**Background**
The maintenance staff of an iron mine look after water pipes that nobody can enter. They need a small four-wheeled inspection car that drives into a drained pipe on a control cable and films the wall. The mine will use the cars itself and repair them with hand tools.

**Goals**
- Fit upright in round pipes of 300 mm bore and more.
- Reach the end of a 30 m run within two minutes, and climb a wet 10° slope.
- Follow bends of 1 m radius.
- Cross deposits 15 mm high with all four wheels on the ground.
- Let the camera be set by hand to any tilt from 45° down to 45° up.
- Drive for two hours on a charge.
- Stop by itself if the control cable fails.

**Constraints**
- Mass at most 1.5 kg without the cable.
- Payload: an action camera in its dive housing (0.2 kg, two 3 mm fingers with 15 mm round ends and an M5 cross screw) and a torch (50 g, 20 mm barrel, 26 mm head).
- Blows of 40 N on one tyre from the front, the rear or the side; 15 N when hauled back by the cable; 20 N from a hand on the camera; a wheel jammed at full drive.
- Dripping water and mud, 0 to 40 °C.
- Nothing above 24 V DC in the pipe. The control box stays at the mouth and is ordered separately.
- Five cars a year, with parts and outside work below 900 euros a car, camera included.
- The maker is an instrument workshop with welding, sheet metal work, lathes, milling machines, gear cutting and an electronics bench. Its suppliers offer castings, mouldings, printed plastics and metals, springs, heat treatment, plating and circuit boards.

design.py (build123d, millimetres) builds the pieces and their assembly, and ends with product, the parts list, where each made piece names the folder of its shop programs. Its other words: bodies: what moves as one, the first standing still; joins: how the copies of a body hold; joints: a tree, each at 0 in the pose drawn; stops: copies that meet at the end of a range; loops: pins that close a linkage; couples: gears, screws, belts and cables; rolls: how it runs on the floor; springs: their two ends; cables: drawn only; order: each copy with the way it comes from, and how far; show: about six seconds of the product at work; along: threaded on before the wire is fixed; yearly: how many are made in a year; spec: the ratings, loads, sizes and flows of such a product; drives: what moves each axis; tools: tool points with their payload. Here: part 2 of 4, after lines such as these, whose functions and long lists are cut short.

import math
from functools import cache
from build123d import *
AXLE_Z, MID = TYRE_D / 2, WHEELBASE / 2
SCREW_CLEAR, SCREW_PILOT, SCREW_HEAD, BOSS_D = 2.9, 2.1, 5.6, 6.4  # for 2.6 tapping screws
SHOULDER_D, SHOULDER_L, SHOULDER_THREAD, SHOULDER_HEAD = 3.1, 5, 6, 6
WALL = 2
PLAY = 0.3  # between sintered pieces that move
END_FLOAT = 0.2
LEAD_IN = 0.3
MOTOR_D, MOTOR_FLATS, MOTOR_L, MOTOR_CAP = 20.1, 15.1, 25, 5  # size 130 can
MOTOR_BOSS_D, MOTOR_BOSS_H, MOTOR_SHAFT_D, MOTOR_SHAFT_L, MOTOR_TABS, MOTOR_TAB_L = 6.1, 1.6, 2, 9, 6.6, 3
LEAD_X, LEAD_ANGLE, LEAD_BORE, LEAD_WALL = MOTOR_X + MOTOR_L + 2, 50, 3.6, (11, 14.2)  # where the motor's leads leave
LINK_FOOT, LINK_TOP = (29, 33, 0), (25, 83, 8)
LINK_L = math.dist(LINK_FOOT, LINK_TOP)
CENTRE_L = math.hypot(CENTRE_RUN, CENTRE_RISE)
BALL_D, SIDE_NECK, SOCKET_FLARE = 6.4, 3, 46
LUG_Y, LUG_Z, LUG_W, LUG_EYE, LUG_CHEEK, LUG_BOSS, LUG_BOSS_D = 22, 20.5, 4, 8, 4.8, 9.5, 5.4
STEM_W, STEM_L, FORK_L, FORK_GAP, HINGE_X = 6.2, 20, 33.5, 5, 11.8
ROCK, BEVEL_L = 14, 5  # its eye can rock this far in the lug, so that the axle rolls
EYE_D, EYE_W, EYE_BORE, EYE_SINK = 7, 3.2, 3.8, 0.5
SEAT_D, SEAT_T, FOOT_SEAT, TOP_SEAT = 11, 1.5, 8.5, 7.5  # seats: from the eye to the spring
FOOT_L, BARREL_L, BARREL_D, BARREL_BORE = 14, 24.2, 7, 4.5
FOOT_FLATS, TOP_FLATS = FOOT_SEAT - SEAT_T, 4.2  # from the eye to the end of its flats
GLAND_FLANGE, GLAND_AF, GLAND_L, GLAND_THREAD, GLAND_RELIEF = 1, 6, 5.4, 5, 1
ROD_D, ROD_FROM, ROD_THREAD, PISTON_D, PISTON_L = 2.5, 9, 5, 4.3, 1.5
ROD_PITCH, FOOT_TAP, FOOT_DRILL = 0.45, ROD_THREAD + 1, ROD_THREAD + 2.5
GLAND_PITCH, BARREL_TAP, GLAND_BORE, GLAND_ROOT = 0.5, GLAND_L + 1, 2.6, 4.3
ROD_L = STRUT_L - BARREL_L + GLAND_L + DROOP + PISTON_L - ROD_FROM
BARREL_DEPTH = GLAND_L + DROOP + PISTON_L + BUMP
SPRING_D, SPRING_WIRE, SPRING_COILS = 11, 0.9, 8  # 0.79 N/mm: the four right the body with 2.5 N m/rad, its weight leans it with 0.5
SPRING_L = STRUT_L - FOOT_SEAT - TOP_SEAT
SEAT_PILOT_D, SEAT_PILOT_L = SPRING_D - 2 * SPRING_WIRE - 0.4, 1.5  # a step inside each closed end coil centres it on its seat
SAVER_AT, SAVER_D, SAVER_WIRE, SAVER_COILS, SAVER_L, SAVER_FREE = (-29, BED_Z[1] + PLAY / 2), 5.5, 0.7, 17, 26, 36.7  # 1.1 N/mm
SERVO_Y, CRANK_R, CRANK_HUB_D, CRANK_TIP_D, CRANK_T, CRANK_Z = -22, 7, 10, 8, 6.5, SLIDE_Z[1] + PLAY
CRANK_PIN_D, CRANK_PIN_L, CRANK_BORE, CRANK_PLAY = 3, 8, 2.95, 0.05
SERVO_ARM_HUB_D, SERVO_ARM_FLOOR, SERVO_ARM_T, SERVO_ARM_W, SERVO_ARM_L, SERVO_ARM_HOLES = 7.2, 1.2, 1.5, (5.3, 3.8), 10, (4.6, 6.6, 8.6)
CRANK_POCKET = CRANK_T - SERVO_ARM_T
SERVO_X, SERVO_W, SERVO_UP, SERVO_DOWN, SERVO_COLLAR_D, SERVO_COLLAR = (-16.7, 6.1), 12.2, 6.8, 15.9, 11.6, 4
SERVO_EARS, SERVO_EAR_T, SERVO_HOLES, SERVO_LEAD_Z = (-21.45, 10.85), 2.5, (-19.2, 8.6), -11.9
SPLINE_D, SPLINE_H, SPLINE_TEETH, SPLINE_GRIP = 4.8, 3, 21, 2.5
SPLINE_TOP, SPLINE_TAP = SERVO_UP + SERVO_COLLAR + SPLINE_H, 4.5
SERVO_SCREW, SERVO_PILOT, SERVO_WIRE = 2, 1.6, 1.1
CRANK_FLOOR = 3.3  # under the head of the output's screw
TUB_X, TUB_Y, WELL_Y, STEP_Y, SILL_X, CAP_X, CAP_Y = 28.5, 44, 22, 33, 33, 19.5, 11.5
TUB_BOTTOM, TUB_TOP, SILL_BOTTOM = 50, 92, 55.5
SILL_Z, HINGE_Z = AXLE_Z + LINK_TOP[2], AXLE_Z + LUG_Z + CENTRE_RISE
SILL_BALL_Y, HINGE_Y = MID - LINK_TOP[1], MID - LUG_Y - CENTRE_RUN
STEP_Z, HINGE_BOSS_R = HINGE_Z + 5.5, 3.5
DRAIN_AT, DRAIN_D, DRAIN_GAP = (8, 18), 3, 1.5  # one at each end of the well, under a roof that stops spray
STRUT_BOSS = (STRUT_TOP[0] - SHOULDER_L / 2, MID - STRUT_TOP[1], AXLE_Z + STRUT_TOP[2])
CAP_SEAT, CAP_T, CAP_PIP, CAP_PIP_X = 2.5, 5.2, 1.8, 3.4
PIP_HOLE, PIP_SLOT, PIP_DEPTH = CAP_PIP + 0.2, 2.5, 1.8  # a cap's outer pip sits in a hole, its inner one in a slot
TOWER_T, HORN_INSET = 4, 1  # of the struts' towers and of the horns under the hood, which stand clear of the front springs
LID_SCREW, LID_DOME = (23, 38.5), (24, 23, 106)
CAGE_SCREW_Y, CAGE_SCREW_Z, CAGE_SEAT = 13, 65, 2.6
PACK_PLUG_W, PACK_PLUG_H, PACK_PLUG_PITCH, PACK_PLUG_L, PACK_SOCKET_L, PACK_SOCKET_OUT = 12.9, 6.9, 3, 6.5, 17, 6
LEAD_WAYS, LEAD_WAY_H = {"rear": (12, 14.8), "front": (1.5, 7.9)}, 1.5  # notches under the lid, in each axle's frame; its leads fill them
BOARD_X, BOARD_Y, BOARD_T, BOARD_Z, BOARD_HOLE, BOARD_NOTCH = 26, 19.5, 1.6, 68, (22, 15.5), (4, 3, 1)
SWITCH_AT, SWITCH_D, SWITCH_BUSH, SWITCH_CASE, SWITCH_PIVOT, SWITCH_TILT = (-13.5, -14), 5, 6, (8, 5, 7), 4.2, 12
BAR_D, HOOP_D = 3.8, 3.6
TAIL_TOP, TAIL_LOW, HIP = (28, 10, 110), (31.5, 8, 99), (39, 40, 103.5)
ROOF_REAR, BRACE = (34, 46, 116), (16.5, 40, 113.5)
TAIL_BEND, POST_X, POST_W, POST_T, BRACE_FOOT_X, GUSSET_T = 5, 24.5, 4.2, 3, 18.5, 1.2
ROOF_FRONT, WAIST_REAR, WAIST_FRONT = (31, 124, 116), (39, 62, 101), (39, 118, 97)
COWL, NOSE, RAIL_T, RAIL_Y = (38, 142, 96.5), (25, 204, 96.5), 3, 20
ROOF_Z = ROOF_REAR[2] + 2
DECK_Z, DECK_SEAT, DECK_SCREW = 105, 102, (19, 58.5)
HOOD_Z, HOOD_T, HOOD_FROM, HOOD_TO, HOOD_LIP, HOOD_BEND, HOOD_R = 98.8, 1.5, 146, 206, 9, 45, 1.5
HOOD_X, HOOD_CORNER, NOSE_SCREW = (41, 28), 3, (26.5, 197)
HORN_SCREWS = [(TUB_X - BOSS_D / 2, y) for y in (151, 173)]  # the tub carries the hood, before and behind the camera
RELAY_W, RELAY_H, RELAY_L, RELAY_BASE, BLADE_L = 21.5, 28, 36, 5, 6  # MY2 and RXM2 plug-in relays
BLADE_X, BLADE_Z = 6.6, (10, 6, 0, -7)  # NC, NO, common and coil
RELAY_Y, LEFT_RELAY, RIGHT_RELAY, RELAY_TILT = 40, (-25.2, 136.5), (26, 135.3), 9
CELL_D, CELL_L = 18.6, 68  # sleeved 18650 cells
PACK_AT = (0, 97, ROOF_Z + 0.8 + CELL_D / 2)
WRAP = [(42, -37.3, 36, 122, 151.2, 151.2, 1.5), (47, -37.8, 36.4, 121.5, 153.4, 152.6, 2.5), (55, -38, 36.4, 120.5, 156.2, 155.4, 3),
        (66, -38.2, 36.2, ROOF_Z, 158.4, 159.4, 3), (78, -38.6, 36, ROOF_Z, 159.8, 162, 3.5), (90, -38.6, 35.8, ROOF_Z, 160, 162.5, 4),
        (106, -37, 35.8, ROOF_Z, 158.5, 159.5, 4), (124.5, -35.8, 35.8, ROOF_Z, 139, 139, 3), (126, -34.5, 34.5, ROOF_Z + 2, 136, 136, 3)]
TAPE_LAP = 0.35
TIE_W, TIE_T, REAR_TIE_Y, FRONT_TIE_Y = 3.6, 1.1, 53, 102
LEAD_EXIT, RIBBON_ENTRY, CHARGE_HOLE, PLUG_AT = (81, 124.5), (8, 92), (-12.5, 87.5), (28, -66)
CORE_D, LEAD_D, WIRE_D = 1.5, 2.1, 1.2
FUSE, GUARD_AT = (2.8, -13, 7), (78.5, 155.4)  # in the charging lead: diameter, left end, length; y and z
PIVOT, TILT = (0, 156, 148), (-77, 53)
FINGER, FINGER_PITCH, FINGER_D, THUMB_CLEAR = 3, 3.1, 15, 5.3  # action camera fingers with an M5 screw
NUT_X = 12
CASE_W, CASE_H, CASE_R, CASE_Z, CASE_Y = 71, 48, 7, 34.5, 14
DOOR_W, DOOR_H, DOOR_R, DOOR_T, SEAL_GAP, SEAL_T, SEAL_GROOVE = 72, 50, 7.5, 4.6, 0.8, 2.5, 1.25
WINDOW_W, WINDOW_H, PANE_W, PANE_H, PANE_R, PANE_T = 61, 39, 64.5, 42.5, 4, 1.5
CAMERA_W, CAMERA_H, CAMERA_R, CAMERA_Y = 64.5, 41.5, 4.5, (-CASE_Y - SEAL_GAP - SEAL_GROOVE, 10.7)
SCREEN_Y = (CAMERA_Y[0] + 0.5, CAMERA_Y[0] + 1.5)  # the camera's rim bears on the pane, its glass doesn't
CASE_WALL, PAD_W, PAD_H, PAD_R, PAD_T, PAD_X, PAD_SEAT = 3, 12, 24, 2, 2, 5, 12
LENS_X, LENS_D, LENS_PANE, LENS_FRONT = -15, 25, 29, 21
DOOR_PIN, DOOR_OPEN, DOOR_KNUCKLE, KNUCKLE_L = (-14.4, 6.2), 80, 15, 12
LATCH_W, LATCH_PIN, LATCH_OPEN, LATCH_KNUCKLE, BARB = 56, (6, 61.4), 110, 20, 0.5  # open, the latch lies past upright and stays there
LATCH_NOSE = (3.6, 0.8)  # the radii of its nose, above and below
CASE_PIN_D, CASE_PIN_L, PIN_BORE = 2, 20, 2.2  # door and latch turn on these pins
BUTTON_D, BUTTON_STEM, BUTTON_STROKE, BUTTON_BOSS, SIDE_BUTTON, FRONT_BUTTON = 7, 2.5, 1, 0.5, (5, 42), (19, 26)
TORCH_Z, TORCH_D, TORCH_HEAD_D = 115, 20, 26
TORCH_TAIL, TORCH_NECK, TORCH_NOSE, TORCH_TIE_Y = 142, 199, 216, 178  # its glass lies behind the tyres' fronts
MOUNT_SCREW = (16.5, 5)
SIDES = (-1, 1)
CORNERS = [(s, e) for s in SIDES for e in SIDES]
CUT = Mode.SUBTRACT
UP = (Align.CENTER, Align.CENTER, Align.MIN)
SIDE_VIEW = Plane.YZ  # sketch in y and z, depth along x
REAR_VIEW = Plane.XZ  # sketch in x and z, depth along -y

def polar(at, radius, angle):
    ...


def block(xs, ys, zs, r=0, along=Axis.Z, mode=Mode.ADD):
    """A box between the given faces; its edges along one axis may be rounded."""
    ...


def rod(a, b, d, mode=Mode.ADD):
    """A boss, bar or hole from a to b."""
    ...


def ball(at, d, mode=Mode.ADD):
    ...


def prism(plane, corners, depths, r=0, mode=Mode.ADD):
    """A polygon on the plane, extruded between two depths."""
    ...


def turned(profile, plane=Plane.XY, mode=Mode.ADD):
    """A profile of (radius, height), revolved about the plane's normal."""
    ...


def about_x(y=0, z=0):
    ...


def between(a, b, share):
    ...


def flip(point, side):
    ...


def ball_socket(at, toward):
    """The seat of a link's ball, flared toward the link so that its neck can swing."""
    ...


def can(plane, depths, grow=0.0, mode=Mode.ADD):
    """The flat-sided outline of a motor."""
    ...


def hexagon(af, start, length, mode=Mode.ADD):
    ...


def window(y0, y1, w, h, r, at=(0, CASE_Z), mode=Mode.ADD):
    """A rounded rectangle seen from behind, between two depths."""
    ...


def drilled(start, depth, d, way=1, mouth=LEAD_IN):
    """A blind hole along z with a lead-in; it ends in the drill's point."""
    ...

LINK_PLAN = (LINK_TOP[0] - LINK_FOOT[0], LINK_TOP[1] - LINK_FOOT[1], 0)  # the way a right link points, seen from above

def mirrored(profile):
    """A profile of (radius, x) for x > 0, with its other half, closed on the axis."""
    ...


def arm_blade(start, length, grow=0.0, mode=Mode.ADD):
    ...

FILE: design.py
def make_crank(stock=0):
    """Keyed by a pocket to the servo's arm, and held by the same screw; it carries the pin."""
    lean = math.degrees(math.asin((CRANK_HUB_D - CRANK_TIP_D) / 2 / CRANK_R))
    hub, tip = polar((0, 0), CRANK_HUB_D / 2, -lean), polar((0, -CRANK_R), CRANK_TIP_D / 2, -lean)
    with BuildPart() as crank:
        with BuildSketch():
            with BuildLine():
                for s in SIDES:
                    Line(flip(hub, s), flip(tip, s))
                ThreePointArc(hub, (0, CRANK_HUB_D / 2), flip(hub, -1))
                ThreePointArc(tip, (0, -CRANK_R - CRANK_TIP_D / 2), flip(tip, -1))
            make_face()
        extrude(amount=CRANK_T, dir=(0, 0, 1))
        arm_blade(CRANK_POCKET, CRANK_R + CRANK_TIP_D, CRANK_PLAY - stock, CUT)
        rod((0, 0, CRANK_POCKET), (0, 0, CRANK_T), SERVO_ARM_HUB_D + 2 * PLAY, CUT)
        with Locations(Plane((0, 0, 0), z_dir=(0, 0, -1))):
            CounterBoreHole(SERVO_SCREW / 2 + 0.15, SERVO_SCREW + 0.3, CRANK_POCKET - CRANK_FLOOR)
        with Locations((0, -CRANK_R)):
            Hole(CRANK_BORE / 2 - stock)
    return crank.part


def tube(d, wire, length):
    with BuildPart() as spring:
        Cylinder(d / 2, length, align=UP)
        Hole(d / 2 - wire)
    return spring.part


def make_saver_spring():
    return tube(SAVER_D, SAVER_WIRE, SAVER_L)


# ---- Suspension
def ball_end(z, way, neck):
    ball((0, 0, z), BALL_D)
    turned([(0, z), (neck / 2, z), (neck / 2, z + way * 5.6), (1.9, z + way * 7.5), (0, z + way * 7.5)])


def make_side_link():
    with BuildPart() as link:
        block((-2.5, 2.5), (-2.2, 2.2), (7, LINK_L - 7), 0.6)
        for s in SIDES:
            block((s * 1.3, s * 3), (-1, 1), (10, LINK_L - 10), 0.9, Axis.X, CUT)
        ball_end(0, 1, SIDE_NECK)
        ball_end(LINK_L, -1, SIDE_NECK)
    return link.part


def make_centre_link():
    """A wishbone along z from its eye: its ears hinge on the tub and hold the axle sideways."""
    r, ridge, slope = LUG_EYE / 2, LUG_W / 2, math.tan(math.radians(ROCK))
    inside, outside, waist = HINGE_X + END_FLOAT, HINGE_X + SHOULDER_L - END_FLOAT, (SHOULDER_D + PLAY) / 2
    with BuildPart() as link:
        with BuildSketch(REAR_VIEW):
            with BuildLine():
                half = [(ridge + 0.2, -r), (STEM_W / 2, STEM_L), (outside, FORK_L), (outside, CENTRE_L + r)]
                for s in SIDES:
                    FilletPolyline(*[flip(corner, s) for corner in half], radius=6)
                for end in (half[0], half[-1]):
                    Line(end, flip(end, -1))
            make_face()
        extrude(amount=r, both=True)
        with BuildSketch(SIDE_VIEW):
            with Locations((0, CENTRE_L / 2)):
                SlotCenterToCenter(CENTRE_L, LUG_EYE, rotation=90)
        extrude(amount=outside, both=True, mode=Mode.INTERSECT)
        block((-inside, inside), (-LUG_EYE, LUG_EYE), (CENTRE_L - FORK_GAP, CENTRE_L + LUG_EYE), 1, Axis.Y, CUT)
        rod((-outside, 0, CENTRE_L), (outside, 0, CENTRE_L), SHOULDER_D + 0.2, CUT)
        for s in SIDES:  # both faces of the eye fall away from a ridge, and run out into the stem
            sections = []
            for z, x in ((-LUG_EYE, ridge), (BEVEL_L, ridge), (BEVEL_L + 6, 2 * ridge)):
                with BuildSketch(Plane.XY.offset(z), mode=Mode.PRIVATE) as section:
                    corners = [(x, 0), (x - LUG_EYE * slope, LUG_EYE), (LUG_EYE, LUG_EYE), (LUG_EYE, -LUG_EYE), (x - LUG_EYE * slope, -LUG_EYE)]
                    Polygon(*[flip(corner, s) for corner in corners], align=None)
                sections.append(section.sketch)
            loft(sections, ruled=True, mode=CUT)
        turned([(0, -r), (waist + r * slope, -r), (waist, 0), (waist + r * slope, r), (0, r)], about_x(), CUT)
    return link.part


def seat_pilot(seat):
    """The profile of the step that centres a spring, from its seat to the barrel."""
    r, top = SEAT_PILOT_D / 2, seat + SEAT_PILOT_L
    return [(r, seat), (r, top - LEAD_IN), (r - LEAD_IN, top), (BARREL_D / 2, top)]


def strut_end(flats, seat, length):
    """An eye at z = 0 that can rock on its pin, a spring seat with its pilot, and a barrel."""
    with BuildSketch(Plane.XZ) as outline:
        with BuildLine():
            RadiusArc((0, -EYE_D / 2), (EYE_D / 2, 0), -EYE_D / 2)
            Polyline((EYE_D / 2, 0), (EYE_D / 2, seat - SEAT_T), (SEAT_D / 2, seat - SEAT_T), (SEAT_D / 2, seat), *seat_pilot(seat),
                     (BARREL_D / 2, length - LEAD_IN), (BARREL_D / 2 - LEAD_IN, length), (0, length), (0, -EYE_D / 2))
        make_face()
    revolve(outline.sketch, Axis.Z)
    for s in SIDES:
        block((s * EYE_W / 2, s * SEAT_D), (-SEAT_D, SEAT_D), (-EYE_D, flats), mode=CUT)
    turned(mirrored([(EYE_BORE / 2, EYE_W / 2 - EYE_SINK), (EYE_BORE / 2 + EYE_SINK, EYE_W / 2)]), about_x(), CUT)


def make_strut_foot():
    with BuildPart() as foot:
        strut_end(FOOT_FLATS, FOOT_SEAT, FOOT_L)
        drilled(FOOT_L, FOOT_DRILL, ROD_D - ROD_PITCH, -1, 0.4)
        rod((0, 0, FOOT_L), (0, 0, FOOT_L - FOOT_TAP), ROD_D, CUT)  # M2.5
    return foot.part


def make_strut_barrel():
    with BuildPart() as barrel:
        strut_end(TOP_FLATS, TOP_SEAT, BARREL_L)
        rod((0, 0, BARREL_L), (0, 0, BARREL_L - BARREL_DEPTH), BARREL_BORE, CUT)
        rod((0, 0, BARREL_L), (0, 0, BARREL_L - BARREL_TAP), GLAND_THREAD, CUT)  # M5 x 0.5
    return barrel.part


def make_strut_gland():
    bore, thread, root = GLAND_BORE / 2, GLAND_THREAD / 2, GLAND_ROOT / 2
    with BuildPart() as gland:
        turned([(0, 0), (root, 0), (root, GLAND_RELIEF), (thread, GLAND_RELIEF), (thread, GLAND_L - thread + root), (root, GLAND_L), (0, GLAND_L)])
        hexagon(GLAND_AF, -GLAND_FLANGE, GLAND_FLANGE)
        Hole(bore)
    return gland.part


def make_strut_rod():
    with BuildPart() as part:
        Cylinder(ROD_D / 2, ROD_L, align=UP)
        rod((0, 0, ROD_L - PISTON_L), (0, 0, ROD_L), PISTON_D)
    return part.part


def make_rear_spring():
    return tube(SPRING_D, SPRING_WIRE, SPRING_L)


def make_front_spring():
    return tube(SPRING_D, SPRING_WIRE, SPRING_L)


# ---- Tub and cage
def make_tub():
    def hull(inset):
        half = [(WELL_Y - inset, TUB_BOTTOM + inset), (WELL_Y - inset, STEP_Z + inset), (STEP_Y - inset / 3, STEP_Z + inset), (TUB_Y - inset, 84 + inset / 2),
                (TUB_Y - inset, TUB_TOP + inset)]
        return half + [(-y, z) for y, z in reversed(half)]
    with BuildPart() as tub:
        prism(SIDE_VIEW, hull(0), (-TUB_X, TUB_X))
        (x, y, z), tip = STRUT_BOSS, HORN_SCREWS[1][1] - MID
        for s in SIDES:
            xs = (s * (TUB_X - TOWER_T), s * TUB_X)
            prism(SIDE_VIEW, [(-38, 78), (-y - 2.5, z - 2.5), (-y, z), (-38, z)], xs)  # tower
            prism(SIDE_VIEW, [(36, 75.5), (tip, 89), (tip, TUB_TOP + 2), (TUB_Y + PLAY, TUB_TOP + 2), (TUB_Y + PLAY, TUB_TOP), (36, TUB_TOP)],
                  [face - s * HORN_INSET for face in xs])  # horn
            for u, v in HORN_SCREWS:
                rod((s * u, v - MID, 88.5), (s * u, v - MID, HOOD_Z), BOSS_D)
                rod((s * u, v - MID, HOOD_Z - 8), (s * u, v - MID, HOOD_Z), SCREW_PILOT, CUT)
        prism(SIDE_VIEW, hull(WALL), (WALL - TUB_X, TUB_X - WALL), mode=CUT)
        for s in SIDES:
            block((s * (CAP_X - WALL), s * TUB_X), (-WELL_Y, WELL_Y), (TUB_BOTTOM, SILL_BOTTOM + WALL))
            block((s * (TUB_X - 1), s * SILL_X), (-WELL_Y, WELL_Y), (SILL_BOTTOM, CAGE_SCREW_Z + 3.5), 1.5)
            block((s * (CAP_X + 1), s * SILL_X), (-TUB_Y, TUB_Y), (TUB_BOTTOM, SILL_BOTTOM), mode=CUT)  # way for the links
            block((s * CAP_X, s * (2 * LINK_TOP[0] - CAP_X)), (-CAP_Y, CAP_Y), (SILL_Z, SILL_BOTTOM + 1), 2.5)
            rod((s * LINK_TOP[0], 0, SILL_Z), (s * LINK_TOP[0], 0, SILL_Z + 7), SCREW_PILOT, CUT)
            with BuildSketch(Plane((s * LINK_TOP[0], 0, SILL_Z))):
                with Locations((s * CAP_PIP_X, 0)):
                    Circle(PIP_HOLE / 2)
                with Locations((-s * CAP_PIP_X, 0)):
                    SlotOverall(PIP_SLOT, PIP_HOLE)
            extrude(amount=PIP_DEPTH, mode=CUT)
        for e in SIDES:
            y, z = HINGE_Y + HINGE_BOSS_R, HINGE_Z - HINGE_BOSS_R
            boss = [(WELL_Y - 1, z), (y - 2, z), (y, z + 2), (y, STEP_Z + 1), (WELL_Y - 1, STEP_Z + 1)]
            prism(SIDE_VIEW, [flip(corner, e) for corner in boss], (-HINGE_X, HINGE_X))  # the wishbone's hinge
            (x, y), floor = DRAIN_AT, TUB_BOTTOM + WALL
            xs = (x - DRAIN_D - 1, x + DRAIN_D + 1)
            block(xs, (e * (y - 3.5), e * (WELL_Y - 1)), (floor, floor + DRAIN_GAP + 1.2))
            block(xs, (e * (y - 2), e * (WELL_Y - WALL)), (floor, floor + DRAIN_GAP), mode=CUT)
            rod((x, e * y, TUB_BOTTOM), (x, e * y, floor), DRAIN_D, CUT)
        for e, (x0, x1) in zip(SIDES, LEAD_WAYS.values()):
            block((-e * x0, -e * x1), (e * (TUB_Y - 3), e * (TUB_Y + 1)), (TUB_TOP - LEAD_WAY_H, TUB_TOP + 3), 0.5, Axis.Y, CUT)
        block((-PACK_PLUG_W / 2 - 0.15, PACK_PLUG_W / 2 + 0.15), (-TUB_Y - 1, 3 - TUB_Y), (TUB_TOP - PACK_PLUG_H - 0.2, TUB_TOP + 3), mode=CUT)
        rod((*SWITCH_AT, TUB_BOTTOM), (*SWITCH_AT, TUB_BOTTOM + WALL), SWITCH_D + 0.2, CUT)
        (x, y), (length, width, _) = SWITCH_AT, SWITCH_CASE
        for e in SIDES:  # ribs that keep the switch from turning
            block((x - length / 2, x + length / 2), (y + e * (width / 2 + 0.2), y + e * (width / 2 + 1.7)), (TUB_BOTTOM + 1, TUB_BOTTOM + WALL + 2))
        for s, e in CORNERS:
            x, y, z = STRUT_BOSS
            turned([(0, s * (TUB_X - 3)), (3.6, s * (TUB_X - 3)), (3.6, s * (TUB_X + 1)), (2.6, s * x), (0, s * x)], about_x(e * y, z))
            lid, board = (s * LID_SCREW[0], e * LID_SCREW[1]), (s * BOARD_HOLE[0], e * BOARD_HOLE[1])
            rod((*lid, 82), (*lid, TUB_TOP), BOSS_D + 1)
            rod((*board, SILL_BOTTOM + 1), (*board, BOARD_Z), BOSS_D - 0.6)
            rod((s * (SILL_X - 8), e * CAGE_SCREW_Y, CAGE_SCREW_Z), (s * TUB_X, e * CAGE_SCREW_Y, CAGE_SCREW_Z), BOSS_D - 1)
            ball_socket((s * LINK_TOP[0], e * SILL_BALL_Y, SILL_Z), (-s * LINK_PLAN[0], e * LINK_PLAN[1], 0))
            rod((s * x, e * y, z), (s * (x - 7), e * y, z), SCREW_PILOT, CUT)
            rod((*lid, TUB_TOP), (*lid, TUB_TOP - 7), SCREW_PILOT, CUT)
            rod((*board, BOARD_Z), (*board, BOARD_Z - 7.4), SCREW_PILOT, CUT)
            rod((s * HINGE_X, e * HINGE_Y, HINGE_Z), (s * (HINGE_X - 7), e * HINGE_Y, HINGE_Z), SCREW_PILOT, CUT)
            rod((s * SILL_X, e * CAGE_SCREW_Y, CAGE_SCREW_Z), (s * (SILL_X - 7), e * CAGE_SCREW_Y, CAGE_SCREW_Z), SCREW_PILOT, CUT)
    return tub.part


def pilot(at, d, height):
    """A spigot or pip with a lead-in, standing on z = 0."""
    turned([(0, 0), (d / 2, 0), (d / 2, height - LEAD_IN), (d / 2 - LEAD_IN, height), (0, height)], Plane((*at, 0)))


def make_sill_cap():
    # closes two ball sockets from below, located by two pips
    half = LINK_TOP[0] - CAP_X
    with BuildPart() as cap:
        block((-half, half), (-CAP_Y, CAP_Y), (-CAP_T, 0), 2.5)
        fillet(cap.edges().group_by(Axis.Z)[0], 2)
        for e in SIDES:
            ball_socket((0, e * SILL_BALL_Y, 0), (-LINK_PLAN[0], e * LINK_PLAN[1], 0))
            pilot((e * CAP_PIP_X, 0), CAP_PIP, 1.5)
        with Locations(Plane((0, 0, -CAP_T), z_dir=(0, 0, -1))):
            CounterBoreHole(SCREW_CLEAR / 2, SCREW_HEAD / 2, CAP_T - CAP_SEAT)
    return cap.part


def make_tub_lid():
    # domed over the board's plugs
    x, y, top = LID_DOME
    with BuildPart() as lid:
        block((-x, x), (-y, y), (TUB_TOP, top), 5)
        chamfer(lid.edges().group_by(Axis.Z)[-1], 3)
        block((-TUB_X, TUB_X), (-TUB_Y, TUB_Y), (TUB_TOP, TUB_TOP + WALL), 1)
        block((1.6 - x, x - 1.6), (1.6 - y, y - 1.6), (TUB_TOP, top - 3.4), 3.5, mode=CUT)
        block((4 - x, x - 4), (4 - y, y - 4), (TUB_TOP, top - 1.6), 2, mode=CUT)
        for s in SIDES:
            block((s * (TUB_X - WALL - 1.7), s * (TUB_X - WALL - 0.2)), (-30, 30), (TUB_TOP - 2, TUB_TOP))  # locating lips
            at = (s * DECK_SCREW[0], DECK_SCREW[1] - MID)
            rod((*at, TUB_TOP), (*at, DECK_SEAT), BOSS_D)
            rod((*at, DECK_SEAT), (*at, DECK_SEAT - 7.5), SCREW_PILOT, CUT)
        for s, e in CORNERS:
            rod((s * LID_SCREW[0], e * LID_SCREW[1], TUB_TOP), (s * LID_SCREW[0], e * LID_SCREW[1], TUB_TOP + WALL), SCREW_CLEAR, CUT)
    return lid.part


def web(corners, thickness):
    """A flat web between bars, in the plane of its first three corners."""
    a, b, c = (Vector(corner) for corner in corners[:3])
    plane = Plane(a, b - a, (b - a).cross(c - a))
    prism(plane, [tuple(plane.to_local_coords(Vector(corner)))[:2] for corner in corners], (-thickness / 2, thickness / 2))


def make_cage():
    along = lambda a, b, y: between(a, b, (y - a[1]) / (b[1] - a[1]))
    rail = SILL_X + RAIL_T / 2
    foot_rear, foot_front = ((rail + 0.5, MID + e * (RAIL_Y - 1.5), CAGE_SCREW_Z + 3) for e in SIDES)
    main = [ROOF_REAR, ROOF_FRONT, COWL, NOSE], [TAIL_LOW, HIP, WAIST_REAR, WAIST_FRONT, COWL]
    tail_stay = (along(TAIL_LOW, HIP, 33), along(TAIL_TOP, ROOF_REAR, 27))
    stays = [(HIP, ROOF_REAR), tail_stay, (WAIST_REAR, along(ROOF_REAR, ROOF_FRONT, 68)), (WAIST_FRONT, ROOF_FRONT)]
    gusset = (HIP, between(HIP, ROOF_REAR, 0.65), tail_stay[1], tail_stay[0])
    legs = [WAIST_REAR, foot_rear, along(WAIST_REAR, WAIST_FRONT, MID + 8), foot_front, WAIST_FRONT]
    braces = [(BRACE, (BRACE_FOOT_X, *TAIL_TOP[1:])), (BRACE, (29, *ROOF_REAR[1:]))]
    (_, y0, z0), (_, y1, z1) = TAIL_LOW, TAIL_TOP
    post = lambda back, front: [(y0 + back, z0 - 0.8), (y1 + back, z1 + 0.8), (y1 + front, z1 + 0.8), (y0 + front, z0 - 0.8)]
    with BuildPart() as cage:
        for node in (TAIL_LOW, ROOF_REAR, ROOF_FRONT, COWL, NOSE):
            rod(flip(node, -1), node, HOOP_D)
        rod(flip(BRACE, -1), BRACE, BAR_D - 1)
        for s in SIDES:
            for node in (*main[0], *main[1][:-1], *legs[1:-1]):
                ball(flip(node, s), BAR_D + 0.3)
            ball(flip(BRACE, s), BAR_D - 0.4)
            for bars, d in (([pair for line in (*main, legs) for pair in zip(line, line[1:])], BAR_D), (stays, BAR_D - 0.5), (braces, BAR_D - 1.2)):
                for a, b in bars:
                    rod(flip(a, s), flip(b, s), d)
            block((s * SILL_X, s * (SILL_X + RAIL_T)), (MID - RAIL_Y, MID + RAIL_Y), (CAGE_SCREW_Z - 4, CAGE_SCREW_Z + 3.5), 2, Axis.X)
            for e in SIDES:
                at = (MID + e * CAGE_SCREW_Y, CAGE_SCREW_Z)
                rod((s * SILL_X, *at), (s * (SILL_X + RAIL_T), *at), SCREW_CLEAR, CUT)
                rod((s * (SILL_X + CAGE_SEAT), *at), (s * (SILL_X + RAIL_T + 2), *at), SCREW_HEAD, CUT)
            turned([(0, 0), (1.6, 0), (1.6, s * 3.4), (1, s * 4.2), (0, s * 4.2)], Plane(flip(WAIST_REAR, s), (0, 1, 0), (1, 0, 0)))  # bolt head
            at = flip(NOSE_SCREW, s)
            rod((*at, HOOD_Z - 9), (*at, HOOD_Z), BOSS_D)
            rod((*at, HOOD_Z - 8), (*at, HOOD_Z), SCREW_PILOT, CUT)
        with BuildLine() as hoop:  # the tail's top bar bends round into the side bars
            FilletPolyline(flip(ROOF_REAR, -1), flip(TAIL_TOP, -1), TAIL_TOP, ROOF_REAR, radius=TAIL_BEND)
        with BuildSketch(Plane(hoop.line @ 0, z_dir=hoop.line % 0)):
            Circle(HOOP_D / 2)
        sweep()
        for s in SIDES:
            web([flip(corner, s) for corner in gusset], GUSSET_T)
            prism(SIDE_VIEW, post(-2.4, POST_T - 2.4), (s * POST_X - POST_W / 2, s * POST_X + POST_W / 2))
            prism(SIDE_VIEW, post(-3, -2), (s * POST_X - 0.7, s * POST_X + 0.7), mode=CUT)  # its groove
        roof = [(ROOF_REAR[0] - 0.5, ROOF_REAR[1] + 0.5), (ROOF_FRONT[0] - 0.5, ROOF_FRONT[1] - 0.5)]
        prism(Plane.XY, roof + [(-x, y) for x, y in reversed(roof)], (ROOF_Z - 1.5, ROOF_Z))
    return cage.part


def make_deck():
    """The tail deck with its dummy fuel cell and pumps."""
    def skirt(inset, mode):
        outlines = []
        for z, half in ((97 - inset / 10, [(28.5 - inset, 11 + inset), (35.5 - inset, 42), (32 - inset, 64 + inset)]),
                        (DECK_Z - inset, [(24.5 - inset, 21 + inset / 2), (30.5 - inset, 42), (29 - inset, 64 + inset)])):
            with BuildSketch(Plane.XY.offset(z)) as outline:
                Polygon(*half, *[(-x, y) for x, y in reversed(half)], align=None)
            outlines.append(outline.sketch)
        loft(outlines, ruled=True, mode=mode)
    with BuildPart() as deck:
        skirt(0, Mode.ADD)
        skirt(1.8, CUT)
        block((-40, 40), (47, 66), (90, DECK_Z - 1.8), mode=CUT)
        block((-9.5, 9.5), (44, 53), (DECK_Z - 1, DECK_Z + 1), 4.2)
        block((-7.5, 7.5), (46.5, 50.5), (DECK_Z + 0.4, DECK_Z + 2), 1.8, mode=CUT)
        block((-7.5, 7.5), (56, 58), (DECK_Z - 1, DECK_Z + 1.4), 0.9)
        turned([(0, -1), (2.6, -1), (2.6, 0.8), (1.6, 1.2), (1.6, 2.4), (1, 3), (0, 3)], Plane((0, 35, DECK_Z)))
        block((-2.8, 2.8), (22, 30), (DECK_Z - 1.5, DECK_Z + 2), 1.6, Axis.Y)
        for s in SIDES:
            turned([(2.2, -1), (3.6, -1), (3.6, 1.4), (3, 2), (2.2, 2)], Plane((s * 12, 28, DECK_Z)))
            rod((s * 12.5, 40, DECK_Z - 1), (s * 12.5, 40, DECK_Z + 1.6), 4)
            block((s * 5.5, s * 7), (23, 40), (DECK_Z - 1, DECK_Z + 0.8))
            prism(Plane.XY, [(s * 21.5, 26), (s * 25, 26), (s * 28.5, 44), (s * 22.5, 44)], (DECK_Z - 1, DECK_Z + 1.2))
            at = (s * DECK_SCREW[0], DECK_SCREW[1])
            rod((*at, DECK_SEAT), (*at, DECK_Z + 1), 8.4)
            rod((*at, DECK_SEAT + 1.8), (*at, DECK_Z + 1), SCREW_HEAD, CUT)
            rod((*at, DECK_SEAT), (*at, DECK_Z), SCREW_CLEAR, CUT)
    return deck.part

HOOD_SIDE = [(HOOD_X[0], HOOD_FROM), (HOOD_X[0], HOOD_FROM + 6), (HOOD_X[1] + 2, HOOD_TO - 5), (HOOD_X[1], HOOD_TO - 1), (HOOD_X[1], HOOD_TO)]
HOOD_HOLES = [(s * x, y) for x, y in (*HORN_SCREWS, NOSE_SCREW) for s in SIDES]
MOUNT_HOLES = [(s * MOUNT_SCREW[0], PIVOT[1] + e * MOUNT_SCREW[1]) for s, e in CORNERS]


def make_hood():
    # carries camera and torch
    centre = (HOOD_TO, -HOOD_R)
    with BuildPart() as hood:
        prism(Plane.XY, HOOD_SIDE + [(-x, y) for x, y in reversed(HOOD_SIDE)], (0, HOOD_T))
        with BuildSketch(SIDE_VIEW):
            with BuildLine():
                inner, outer = (CenterArc(centre, r, 90, -HOOD_BEND) for r in (HOOD_R, HOOD_R + HOOD_T))
                Polyline(inner @ 1, inner @ 1 + (inner % 1) * HOOD_LIP, outer @ 1 + (inner % 1) * HOOD_LIP, outer @ 1)
                Line(inner @ 0, outer @ 0)
            make_face()
        extrude(amount=HOOD_X[1], both=True)
        corners = hood.edges().filter_by(GeomType.LINE).filter_by(lambda edge: abs(edge.length - HOOD_T) < 0.01).group_by(Axis.Y)
        fillet(corners[0] + corners[-1], HOOD_CORNER)
        with Locations(*HOOD_HOLES, *MOUNT_HOLES):
            Hole(SCREW_CLEAR / 2)
    return hood.part


def make_board():
    # fuses, main switch, and the servo's supply and pulse
    with BuildPart() as board:
        block((-BOARD_X, BOARD_X), (-BOARD_Y, BOARD_Y), (0, BOARD_T))
        with GridLocations(2 * BOARD_HOLE[0], 2 * BOARD_HOLE[1], 2, 2):
            Hole(SCREW_CLEAR / 2)
        depth, half, r = BOARD_NOTCH
        block((-BOARD_X - depth, depth - BOARD_X), (-half, half), (0, BOARD_T), r, mode=CUT)  # way for the switch's leads
    return board.part


# ---- Camera mount and case
DOOR_FACE = -CASE_Y - SEAL_GAP
DOOR_BACK = DOOR_FACE - DOOR_T
SEAL_OUTSIDE, SEAL_INSIDE = (CASE_W - 1, CASE_H - 0.4, CASE_R - 0.5), (CAMERA_W + 0.6, CAMERA_H + 2, CAMERA_R)
BUTTONS = [Plane((-CASE_W / 2, *SIDE_BUTTON), z_dir=(-1, 0, 0)), Plane((FRONT_BUTTON[0], CASE_Y, FRONT_BUTTON[1]), z_dir=(0, 1, 0))]
KEY_TOP, KEY_T = -CASE_WALL - 0.2, 1.5  # the camera's keys, under the push pins


def finger(x, far):
    """One finger of the tilt hinge, from its round end to the height far."""
    block((x - FINGER / 2, x + FINGER / 2), (-FINGER_D / 2, FINGER_D / 2), (0, far))
    rod((x - FINGER / 2, 0, 0), (x + FINGER / 2, 0, 0), FINGER_D)


def make_camera_mount():
    # straddles the torch
    base, torch, y = HOOD_Z + HOOD_T - PIVOT[2], TORCH_Z - PIVOT[2], 8
    with BuildPart() as mount:
        half = [(20, base), (20, base + 7.5), (13, base + 9), (13, torch + 6), (7.7, -11), (7.7, -FINGER_D / 2 - 0.8)]
        prism(REAR_VIEW, half + [(-x, z) for x, z in reversed(half)], (-y, y))
        for k in (-2, 0, 2):
            finger(k * FINGER_PITCH, -10)
        turned([(0, -7), (7.3, -7), (6.2, -NUT_X), (0, -NUT_X)], about_x())
        block((-5, 5), (0, TORCH_TIE_Y - PIVOT[1] + 5), (torch - TORCH_D / 2 - 2, torch - 7))  # tongue for the tie
        rod((0, -20, torch), (0, 40, torch), TORCH_D + 0.2, CUT)
        rod((-20, 0, 0), (20, 0, 0), THUMB_CLEAR, CUT)
        with BuildSketch(SIDE_VIEW.offset(-NUT_X)):
            RegularPolygon(4.1, 6, major_radius=False)  # M5 nut
        extrude(amount=4.8, mode=CUT)
        for x, y in MOUNT_HOLES:
            rod((x, y - PIVOT[1], base), (x, y - PIVOT[1], base + 7.2), SCREW_PILOT, CUT)
    return mount.part


def make_camera_case():
    top, bottom = CASE_Z + CASE_H / 2, CASE_Z - CASE_H / 2
    lens = (LENS_X, CASE_Z + 4)
    with BuildPart() as case:
        window(-CASE_Y, CASE_Y, CASE_W, CASE_H, CASE_R)
        fillet(case.edges().group_by(Axis.Y)[-1], 3)
        window(CASE_Y - 3, LENS_FRONT, LENS_PANE + 4, LENS_PANE + 4, 6, lens)
        for s in SIDES:
            finger(s * FINGER_PITCH, bottom + 1)
            y, z = DOOR_PIN
            rod((s * DOOR_KNUCKLE, y, z), (s * (DOOR_KNUCKLE + KNUCKLE_L), y, z), 5.6)
            prism(SIDE_VIEW, [(-CASE_Y, z), (y + 2.5, z - 1), (y + 7, bottom + 1), (-CASE_Y, bottom + 1)], (s * DOOR_KNUCKLE, s * (DOOR_KNUCKLE + KNUCKLE_L)))
            rod((0, y, z), (s * 30, y, z), CASE_PIN_D, CUT)
            y, z = LATCH_PIN
            block((s * (LATCH_KNUCKLE - KNUCKLE_L), s * LATCH_KNUCKLE), (y - 2.4, y + 2.4), (top - 4, z + 2.4), 2.3, Axis.X)
            rod((0, y, z), (s * 30, y, z), CASE_PIN_D, CUT)
        window(-CASE_Y, CASE_Y - CASE_WALL, CASE_W - 2 * CASE_WALL, CAMERA_H + 0.5, CAMERA_R, mode=CUT)
        window(0, PAD_SEAT, PAD_W + 1, PAD_H + 1, PAD_R + 0.5, (PAD_X, CASE_Z), CUT)
        rod((lens[0], 0, lens[1]), (lens[0], LENS_FRONT, lens[1]), LENS_D + 1, CUT)
        window(LENS_FRONT - PANE_T, LENS_FRONT, LENS_PANE + 0.3, LENS_PANE + 0.3, PANE_R, lens, CUT)
        rod((-10, 0, 0), (10, 0, 0), THUMB_CLEAR, CUT)
        for plane in BUTTONS:  # a boss for each push pin, and room for its clip
            turned([(0, -1), (BUTTON_D / 2 + 1, -1), (BUTTON_D / 2 + 1, BUTTON_BOSS), (0, BUTTON_BOSS)], plane)
            turned([(0, -CASE_WALL - 0.5), (2.5, -CASE_WALL - 0.5), (2.5, 1 - CASE_WALL), (BUTTON_STEM / 2 + 0.05, 1 - CASE_WALL),
                    (BUTTON_STEM / 2 + 0.05, BUTTON_BOSS), (0, BUTTON_BOSS)], plane, CUT)
    return case.part


def make_case_door():
    y, z = DOOR_PIN
    heel = polar(DOOR_PIN, 6, math.degrees(math.asin((CASE_Z - CASE_H / 2 - z) / 6)) - DOOR_OPEN)  # meets the case when the door is open
    with BuildPart() as door:
        window(DOOR_BACK, DOOR_FACE, DOOR_W, DOOR_H, DOOR_R)
        window(DOOR_BACK, DOOR_FACE, WINDOW_W, WINDOW_H, 2.5, mode=CUT)
        back = door.faces().sort_by(Axis.Y)[0]
        chamfer(back.inner_wires()[0].edges(), 1.4)
        fillet(door.faces().sort_by(Axis.Y)[0].outer_wire().edges(), 2)
        window(DOOR_FACE - SEAL_GROOVE - PANE_T, DOOR_FACE, PANE_W + 0.3, PANE_H + 0.3, PANE_R, mode=CUT)
        window(DOOR_FACE - SEAL_GROOVE, DOOR_FACE, *SEAL_OUTSIDE, mode=CUT)  # holds the seal
        top, xs = CASE_Z + DOOR_H / 2, (PLAY - DOOR_KNUCKLE, DOOR_KNUCKLE - PLAY)
        prism(SIDE_VIEW, [(DOOR_BACK, top - 2.5), (DOOR_BACK, top + 0.4), (DOOR_BACK - BARB, top + 1.1), (DOOR_BACK - BARB, top + 1.3),
                          (DOOR_BACK + 0.3, top + 1.8), (DOOR_FACE - 1, top + 1.8), (DOOR_FACE - 1, top - 2.5)], (2.5 - LATCH_W / 2, LATCH_W / 2 - 2.5))  # catch
        rod((xs[0], y, z), (xs[1], y, z), 5.6)
        prism(SIDE_VIEW, [(y - 2, z - 1.5), (DOOR_BACK + 0.6, z + 2), (DOOR_BACK + 0.6, z + 5), (DOOR_FACE, z + 5), (DOOR_FACE, z)], xs)
        prism(SIDE_VIEW, [(y + 1, z + 1), heel, (heel[0] - 1.4, heel[1] - 1), (y, z - 2.5)], xs)
        rod((-20, y, z), (20, y, z), PIN_BORE, CUT)
    return door.part


def make_case_latch():
    y, z = LATCH_PIN
    top = CASE_Z + CASE_H / 2
    heel = polar(LATCH_PIN, 3.45, LATCH_OPEN - math.degrees(math.asin((z - top) / 3.45)))  # meets the case when the latch is open
    with BuildPart() as latch:
        hook = [(-3, z + 2.2), (-3, top - 2.9), (-2, top - 2.9), (0, top + 0.8), (0, top + 1.35), (-BARB - 0.1, top + 2.2),
                (-BARB - 0.1, z + 0.1)]  # its 35 degree ramp draws the door in against the seal
        prism(SIDE_VIEW, [heel, *[(DOOR_BACK + depth, height) for depth, height in hook], (y - 5, z + 0.1), (y - 1.5, z - 2.2),
                          (y + 1, z - 2.2), (y + 2.2, z - 1)], (-LATCH_W / 2, LATCH_W / 2))
        for corner, r in zip(hook, LATCH_NOSE):
            fillet(latch.edges().filter_by(Axis.X).sort_by_distance((0, DOOR_BACK + corner[0], corner[1]))[0], r)
        block((-LATCH_KNUCKLE - PLAY, LATCH_KNUCKLE + PLAY), (y - 4, y + 8), (top, z + 4), mode=CUT)
        rod((-LATCH_W, y, z), (LATCH_W, y, z), PIN_BORE, CUT)
    return latch.part


def pane(w, h, r, t):
    with BuildPart() as part:
        with BuildSketch():
            RectangleRounded(w, h, r)
        extrude(amount=t)
    return part.part


def make_door_pane():
    return pane(PANE_W, PANE_H, PANE_R, PANE_T)


def make_lens_pane():
    return pane(LENS_PANE, LENS_PANE, PANE_R, PANE_T)


def make_door_seal():
    # moulded silicone, squeezed by a fifth when the door is latched
    with BuildPart() as seal:
        with BuildSketch():
            RectangleRounded(*SEAL_OUTSIDE)
            RectangleRounded(*SEAL_INSIDE, mode=CUT)
        extrude(amount=SEAL_T)
    return seal.part


def make_camera_pad():
    return pane(PAD_W, PAD_H, PAD_R, PAD_T)  # sponge; it presses the camera to the door's pane


# ---- Bought parts
def make_motor():
    with BuildPart() as motor:
        can(Plane.XY, (MOTOR_CAP - MOTOR_L, 0))
        fillet(motor.faces().sort_by(Axis.Z)[-1].edges(), 0.9)
        can(Plane.XY, (-MOTOR_L, MOTOR_CAP - MOTOR_L), -0.5)
        rod((0, 0, -MOTOR_L - 1.5), (0, 0, MOTOR_BOSS_H), MOTOR_BOSS_D)
        rod((0, 0, -MOTOR_L + 3), (0, 0, MOTOR_BOSS_H), MOTOR_SHAFT_D + 0.04, CUT)
        for s in SIDES:
            block((s * MOTOR_TABS - 0.2, s * MOTOR_TABS + 0.2), (-1, 1), (-MOTOR_L - MOTOR_TAB_L, -MOTOR_L))
    return motor.part


def make_motor_shaft():
    with BuildPart() as shaft:
        rod((0, 0, -MOTOR_L + 3.1), (0, 0, MOTOR_SHAFT_L), MOTOR_SHAFT_D)
        chamfer(shaft.edges().group_by(Axis.Z)[-1], 0.2)
    return shaft.part


def make_servo():
    ys, top = (-SERVO_W / 2, SERVO_W / 2), SERVO_UP + SERVO_COLLAR
    with BuildPart() as servo:
        block(SERVO_X, ys, (-SERVO_DOWN, SERVO_UP), 0.6)
        block(SERVO_EARS, ys, (0, SERVO_EAR_T), 1)
        for x in SERVO_HOLES:
            rod((x, 0, 0), (x, 0, SERVO_EAR_T), SERVO_SCREW + 0.1, CUT)
        for x, d in ((0, SERVO_COLLAR_D), (-6.6, 5.6)):
            rod((x, 0, SERVO_UP), (x, 0, top), d)
        rod((0, 0, top - 2), (0, 0, top), SPLINE_D + 0.1, CUT)
        block((SERVO_X[1] - 1.5, SERVO_X[1]), (-2, 2), (SERVO_LEAD_Z - 0.8, SERVO_LEAD_Z + 0.8), mode=CUT)  # the lead comes out here
    return servo.part


def spline(start, mode=Mode.ADD):
    with Locations((0, 0, start)), PolarLocations(SPLINE_D / 2, SPLINE_TEETH):
        Box(0.5, 0.3, SPLINE_GRIP, align=UP, mode=mode)


def make_servo_output():
    with BuildPart() as output:
        rod((0, 0, SPLINE_TOP - SPLINE_H - 2), (0, 0, SPLINE_TOP), SPLINE_D)
        spline(SPLINE_TOP - SPLINE_GRIP, CUT)
        rod((0, 0, SPLINE_TOP - SPLINE_TAP), (0, 0, SPLINE_TOP), SERVO_SCREW, CUT)
    return output.part


def make_servo_arm():
    with BuildPart() as arm:
        arm_blade(0, SERVO_ARM_L)
        Cylinder(SERVO_ARM_HUB_D / 2, SERVO_ARM_FLOOR + SPLINE_GRIP, align=UP)
        rod((0, 0, SERVO_ARM_FLOOR), (0, 0, SERVO_ARM_FLOOR + SPLINE_GRIP), SPLINE_D, CUT)
        spline(SERVO_ARM_FLOOR)
        Hole(SERVO_SCREW / 2 + 0.15)
        with Locations(*[(0, -r) for r in SERVO_ARM_HOLES]):
            Hole(0.5)
    return arm.part


def make_small_screw(length, point):
    r = SERVO_SCREW / 2
    with BuildPart() as screw:
        turned([(0, 0), (2 * r, 0), (2 * r, 0.9), (1.4 * r, 1.6), (0, 1.6)])
        for way in (Plane.XZ, Plane.YZ):
            prism(way, [(-1, 1.6), (0, 0.5), (1, 1.6)], (-0.25, 0.25), mode=CUT)
        turned([(0, 0), (r, 0), (r, point - length), (r - point / 2, -length), (0, -length)])
    return screw.part


def pan_head(d, height):
    turned([(0, 0), (d / 2, 0), (d / 2, 0.55 * height), (0.34 * d, height), (0, height)])
    for way in (Plane.XZ, Plane.YZ):
        prism(way, [(-0.26 * d, height), (0, height - 1.5), (0.26 * d, height)], (-0.3, 0.3), mode=CUT)


def make_screw(length):
    with BuildPart() as screw:
        pan_head(4.9, 2.1)
        turned([(0, 0), (1.3, 0), (1.3, 2.1 - length), (0.25, -length), (0, -length)])
    return screw.part


def make_shoulder_screw(shoulder):
    tip = -shoulder - SHOULDER_THREAD
    with BuildPart() as screw:
        pan_head(SHOULDER_HEAD, 2)
        turned([(0, 0), (SHOULDER_D / 2, 0), (SHOULDER_D / 2, -shoulder), (1.3, -shoulder), (1.3, tip + 1), (0.8, tip), (0, tip)])
    return screw.part


def make_lead_seal():
    # stops the hole round a motor's two leads, and keeps their flexing off the tabs
    with BuildPart() as seal:
        with BuildSketch():
            Circle(LEAD_BORE / 2)
            SlotCenterToCenter(WIRE_D, WIRE_D + 0.1, mode=CUT)
        extrude(amount=LEAD_WALL[1] - LEAD_WALL[0])
    return seal.part


def make_thumb_screw():
    with BuildPart() as screw:
        rod((0, 0, 7.5), (0, 0, 11.5), 20)
        chamfer(screw.edges().filter_by(GeomType.CIRCLE), 0.5)
        with Locations((0, 0, 9.5)), PolarLocations(10, 36):
            Box(0.6, 0.6, 4, rotation=(0, 0, 45), mode=CUT)
        turned([(0, 8), (5, 8), (5, 0), (2.5, 0), (2.5, -19.5), (2, -20), (0, -20)])
    return screw.part


def make_nut():
    with BuildPart() as nut:
        hexagon(8, 0, 4.7)
        turned([(2.5, 0), (4, 0), (4.7, 0.5), (4.7, 4.2), (4, 4.7), (2.5, 4.7)], mode=Mode.INTERSECT)
    return nut.part


def make_switch():
    length, width, depth = SWITCH_CASE
    with BuildPart() as switch:
        block((-length / 2, length / 2), (-width / 2, width / 2), (-depth, 0))
        Cylinder(SWITCH_D / 2, SWITCH_BUSH, align=UP)
        rod((0, 0, SWITCH_PIVOT - 2), (0, 0, SWITCH_BUSH), 3.7, CUT)
        for s in SIDES:
            block((s * 1, s * 1.6), (-0.8, 0.8), (-depth - 3, -depth))
    return switch.part


def make_switch_nut():
    with BuildPart() as nut:
        hexagon(7, 0, 1.6)
        Hole(SWITCH_D / 2)
    return nut.part


def make_switch_lever():
    with BuildPart() as lever:
        Sphere(1.8)
        turned([(0, 0), (0.8, 0), (1.1, 7.5), (0.7, 8.2), (0, 8.2)])
    return lever.part


def relay_blades():
    for s in SIDES:
        for z in BLADE_Z:
            block((s * BLADE_X - 1.1, s * BLADE_X + 1.1), (RELAY_L, RELAY_L + BLADE_L), (z - 0.25, z + 0.25))


def relay_body(y0, y1, inset=0.0, mode=Mode.ADD):
    window(y0, y1, RELAY_W - 2 * inset, RELAY_H - 2 * inset, 0.8, (0, 0), mode)


def make_left_relay_cover():
    with BuildPart() as cover:
        relay_body(0, RELAY_L - RELAY_BASE)
        relay_body(0.9, RELAY_L, 0.9, CUT)
    return cover.part


def make_left_relay_base():
    with BuildPart() as base:
        relay_body(RELAY_L - RELAY_BASE, RELAY_L)
        relay_body(1.2, RELAY_L - RELAY_BASE, 1)  # arc barriers
        relay_body(1.2, RELAY_L - RELAY_BASE, 1.6, CUT)
        relay_blades()
    return base.part


def make_left_relay_works():
    base = RELAY_L - RELAY_BASE
    with BuildPart() as works:
        turned([(0, 5), (7, 5), (7, 6), (6, 6), (6, base - 1), (7, base - 1), (7, base), (0, base)], Plane((0, 0, -4.5), z_dir=(0, 1, 0)))  # coil
        block((-8, 8), (3.5, base), (3, 4.2))  # yoke
        block((-8.4, 8.4), (3.5, 5), (-11.5, 4))  # armature
        for s in SIDES:
            rod((s * 3.5, 2.6, -9), (s * 3.5, 4, -9), 2)
        rod((0, 2.4, -4.5), (0, 4, -4.5), 4.5)
        for s in SIDES:
            block((s * 4.8, s * 8.4), (2, base), (7.6, 8.4))  # contact springs
            block((s * 4.8, s * 8.4), (2, 3.6), (-2, 8))
            block((s * 5.4, s * 7.8), (12, base), (10.6, 11.4))
        block((-8.4, 8.4), (base - 2, base), (3, 11.4))
    return works.part


RELAY_BUTTON, RELAY_FLAG = ((-5.8, -2.8), (6.8, 11.2)), ((3, 8.6), (7.2, 10.2))


def make_right_relay():
    with BuildPart() as relay:
        relay_body(0, RELAY_L)
        relay_blades()
        block((-8.8, -1.2), (-0.5, 0), (-1, 12.2), 0.5, Axis.Y)  # test lever
        for x in (-9.7, -0.3):
            rod((x, 0, 6.4), (x, 0.5, 6.4), 0.8, CUT)  # its detents
        block((-9.6, -1), (0, 0.2), (-12.8, -7.6), 0.4, Axis.Y, CUT)  # label seat
        block((0, 7.5), (0.5, 1.7), (RELAY_H / 2 - 0.6, RELAY_H / 2), mode=CUT)  # slot for the retaining clip
        block((1.4, 9.6), (-0.3, 0), (2.5, 12.2), 0.5, Axis.Y)
        block((4.6, 8.4), (0, 0.6), (-11.5, -7.5), 0.5, Axis.Y, CUT)  # lamp window
        for xs, zs in (RELAY_BUTTON, RELAY_FLAG):
            block(xs, (-1, 1.5), zs, mode=CUT)
    return relay.part


def make_relay_inset(place, proud):
    with BuildPart() as inset:
        block(place[0], (-proud, 1.5), place[1])
    return inset.part


CELLS = [(0, 0), (CELL_D - 0.1, 0), (0, CELL_D - 0.1)]


def make_battery():
    # three cells in parallel under their protection board
    top = 1.5 * CELL_D
    with BuildPart() as battery:
        for y, z in CELLS:
            rod((-CELL_L / 2 + 1, y, z), (CELL_L / 2 - 1, y, z), CELL_D)
        for s in SIDES:
            xs = (s * (CELL_L / 2 - 1), s * CELL_L / 2)
            block(xs, (-4, CELL_D + 4), (-4, 4), 2, Axis.X)
            block(xs, (-4, 4), (0, top + 0.5))
        block((-CELL_L / 2, CELL_L / 2), (-5, 5), (top - 0.5, top + 1.5))
        for x in (-27, -23):
            block((x - 1, x + 1), (-9, -5), (top + 0.5, top + 1))  # solder tabs
    return battery.part


LEFT_RELAY_AT = Pos(LEFT_RELAY[0], RELAY_Y, LEFT_RELAY[1])
RIGHT_RELAY_AT = Pos(RIGHT_RELAY[0], RELAY_Y, RIGHT_RELAY[1]) * Rot(0, -RELAY_TILT, 0)
CHARGING_AT = Plane((-29.5, 84, 159.4), z_dir=(10, 2, 6.5))


def wrap_section(row, grow=0.0, skew=0.0):
    y, left, right, bottom, top_left, top_right, r = row
    plane = Plane((0, y, 0), (1, skew, 0), (skew, -1, 0))
    low = max(bottom - grow, ROOF_Z)
    with BuildSketch(plane) as outline:
        Polygon((left - grow, low), (right + grow, low), (right + grow, top_right + grow), (left - grow, top_left + grow), align=None)
        fillet(outline.vertices(), r)
    return outline.sketch


def make_tape():
    """Turns of insulating tape round the battery, the wiring and both relays, each lapping the one before."""
    with BuildPart() as room:
        loft([wrap_section((WRAP[1][0] - 2, *WRAP[1][1:]), -2), *[wrap_section(row, -1.2) for row in WRAP[2:-1]]], ruled=True)
        for place in (LEFT_RELAY_AT, RIGHT_RELAY_AT):
            with Locations(place * Pos(0, 14, 0)):
                Box(RELAY_W + 3.4, 32, RELAY_H + 2.2, mode=CUT)
        for y, z in CELLS:
            rod((-40, PACK_AT[1] + y, PACK_AT[2] + z), (40, PACK_AT[1] + y, PACK_AT[2] + z), CELL_D + 1.8, CUT)
    with BuildPart() as tape:
        sections = [wrap_section(WRAP[0])]
        for k, row in enumerate(WRAP[1:-2]):
            skew = 0.04 * (-1) ** k
            sections += [wrap_section(row, -TAPE_LAP, skew), wrap_section((row[0] + 0.3, *row[1:]), 0, skew)]
        loft(sections + [wrap_section(row) for row in WRAP[-2:]], ruled=True)
        wads = [[(43, -14.2, 14, 121.6, 150.5, 149, 3), (40, -13.6, 13, 122.4, 148.6, 147, 4), (38.6, -11, 10, 125, 145, 144, 5)],
                [(42.5, -4, 15.5, 120.4, 138, 144, 5), (38.4, -3, 14.2, 121.4, 136, 141.5, 5.5), (36.6, 0, 11.5, 124, 133, 137, 4)]]
        for wad in wads:  # over the joints between the relays
            loft([wrap_section(row) for row in wad], ruled=True)
        prism(REAR_VIEW, [(-37, 140), (-40.9, 138.9), (-44, 134), (-39.7, 129.6), (-37, 129.6)], (-47.4, -48.2))  # the tape's loose end
        prism(REAR_VIEW, [(-40.6, 158.6), (-40.9, 160.6), (-18, 162.3), (-18, 159.6), (-37.8, 159), (-37.8, 155)], (-71, -80))  # tab beside the charging socket
        prism(Plane.XY, [(10, 44.6), (35, 49.6), (35, 50.4), (10, 50.4)], (151, 153.9))  # a turn that runs askew
        add(room.part, mode=CUT)
        for place in (LEFT_RELAY_AT, RIGHT_RELAY_AT):
            with Locations(place * Pos(0, RELAY_L / 2 - 2, 0)):
                Box(RELAY_W, RELAY_L + 4, RELAY_H, mode=CUT)
        with Locations(PACK_AT):
            add(make_battery(), mode=CUT)
        y, z = LEAD_EXIT
        block((-45, -33), (y - 4, y + 5.5), (z - 4, z + 6), 3.5, Axis.X, CUT)
        x, y = RIBBON_ENTRY
        block((x - 4, x + 4), (y - 11, y - 4), (155, 170), 1, mode=CUT)
        rod((*CHARGE_HOLE, 156), (*CHARGE_HOLE, 170), 4, CUT)
        turned([(0, -2), (2.5, -2), (2.5, 5), (2.1, 7), (0, 7)], CHARGING_AT, CUT)
        (y, z), (d, x, length) = GUARD_AT, FUSE
        block((x, x + length), (y - 2, y + 2), (z + 0.6, z + 4.2))  # a strip holds the charging lead's fuse
        rod((x, y, z), (x + length, y, z), d, CUT)
    return tape.part


def make_charging_socket():
    # its mouth is parked under a tab of tape, which is peeled back for charging
    with BuildPart() as socket:
        turned([(0, 7), (1.8, 7), (1.8, -2), (2.5, -2), (2.5, 5), (2.1, 7), (2.1, 13), (0.8, 13), (0.8, 11), (0, 11)])
        rod((0, 0, -1), (0, 0, 7), 1.3)
    return socket.part


def make_tie(loop, head, width=TIE_W):
    """A cable tie drawn tight round a loop in x and z, counterclockwise; head: where its lock sits and how it is turned."""
    size = width + 2.2
    with BuildPart() as tie:
        with BuildSketch(REAR_VIEW):
            with BuildSketch(mode=Mode.PRIVATE) as inside:
                Polygon(*loop, align=None)
            add(offset(inside.sketch, TIE_T, mode=Mode.PRIVATE))
            add(inside.sketch, mode=CUT)
        extrude(amount=width / 2, both=True)
        with Locations(Pos(head[0], 0, head[1]) * Rot(0, head[2], 0)):
            with Locations((0, 0, 0.3)):
                Box(size - 0.6, size, size - 1.6, align=UP)
            with Locations((size / 2, 0, size / 2 - 0.6)):
                Box(2, width, TIE_T)  # the cut tail
    return tie.part


def ring(centre, r, angles):
    return [polar(centre, r, a) for a in angles]


WAIST_AT_TIE = (HIP[0], HIP[2] + (WAIST_REAR[2] - HIP[2]) * (REAR_TIE_Y - HIP[1]) / (WAIST_REAR[1] - HIP[1]))
ROOF_AT_TIE = (ROOF_REAR[0] + (ROOF_FRONT[0] - ROOF_REAR[0]) * (FRONT_TIE_Y - ROOF_REAR[1]) / (ROOF_FRONT[1] - ROOF_REAR[1]), ROOF_REAR[2])


def make_rear_tie():
    waist = ring(WAIST_AT_TIE, BAR_D / 2 + 0.2, (-90, -60, -30, 0))
    return make_tie([*waist, (39.2, 123.2), (36.5, 152.6), (35.6, 154.6), (33.6, 155.6), (11, 157.6), (4.5, 157.6), (-35, 156.3), (-37.2, 155.4),
                     (-38.1, 153.2), *[(-x, z) for x, z in reversed(waist)]], (33.6, 155.5, 10))


def make_front_tie():
    roof = ring(ROOF_AT_TIE, BAR_D / 2 + 0.15, (-90, -65, -40))
    return make_tie([*roof, (35.9, 120), (35.9, 157), (34.8, 159.5), (32, 160.6), (-33.6, 159.3), (-36.6, 158), (-37.7, 155), (-37.7, 120),
                     *[(-x, z) for x, z in reversed(roof)]], (19, 160.5, 0))


def make_torch_tie():
    r = TORCH_D / 2
    return make_tie([(5, -r - 2), *ring((0, 0), r + 0.08, range(-45, 226, 15)), (-5, -r - 2)], (r + 0.1, 0, 90))


def make_tail_tie():
    """Crosswise round the tail's top bar, the white leads and the ribbon."""
    low = TAIL_TOP[2] - BAR_D / 2 + 0.12
    return make_tie([(-4.5, low), (3, low), (4.6, 109.4), (10, 116.3), (8.8, 118), (-5, 116.8), (-6.6, 115), (-6.6, 112.5), (-5.6, 109.4)], (-6.6, 113.8, -90))


def make_bundle_tie(w, h):
    return make_tie([(w / 2 * math.cos(math.radians(a)), h / 2 * math.sin(math.radians(a))) for a in range(0, 360, 30)], (w / 2, 0, 90), 2.5)


def make_camera():
    with BuildPart() as camera:
        window(*CAMERA_Y, CAMERA_W, CAMERA_H, CAMERA_R)
        fillet(camera.edges().group_by(Axis.Y)[-1], 1.5)
        lens = Plane((LENS_X, 0, CASE_Z + 4), z_dir=(0, 1, 0))
        turned([(0, 10), (LENS_D / 2, 10), (LENS_D / 2, 17), (LENS_D / 2 - 1, 18), (9.5, 18), (8, 16), (5, 16), (3.5, 17.4), (0, 18)], lens)
        window(CAMERA_Y[0], SCREEN_Y[1], WINDOW_W, WINDOW_H - 1, 2.5, mode=CUT)
        for plane in BUTTONS:
            floor = KEY_TOP - KEY_T - BUTTON_STROKE
            turned([(0, 0), (BUTTON_D / 2 + 0.1, 0), (BUTTON_D / 2 + 0.1, floor), (0, floor)], plane, CUT)
    return camera.part


def make_camera_screen():
    with BuildPart() as screen:
        window(*SCREEN_Y, WINDOW_W, WINDOW_H - 1, 2.5)
    return screen.part
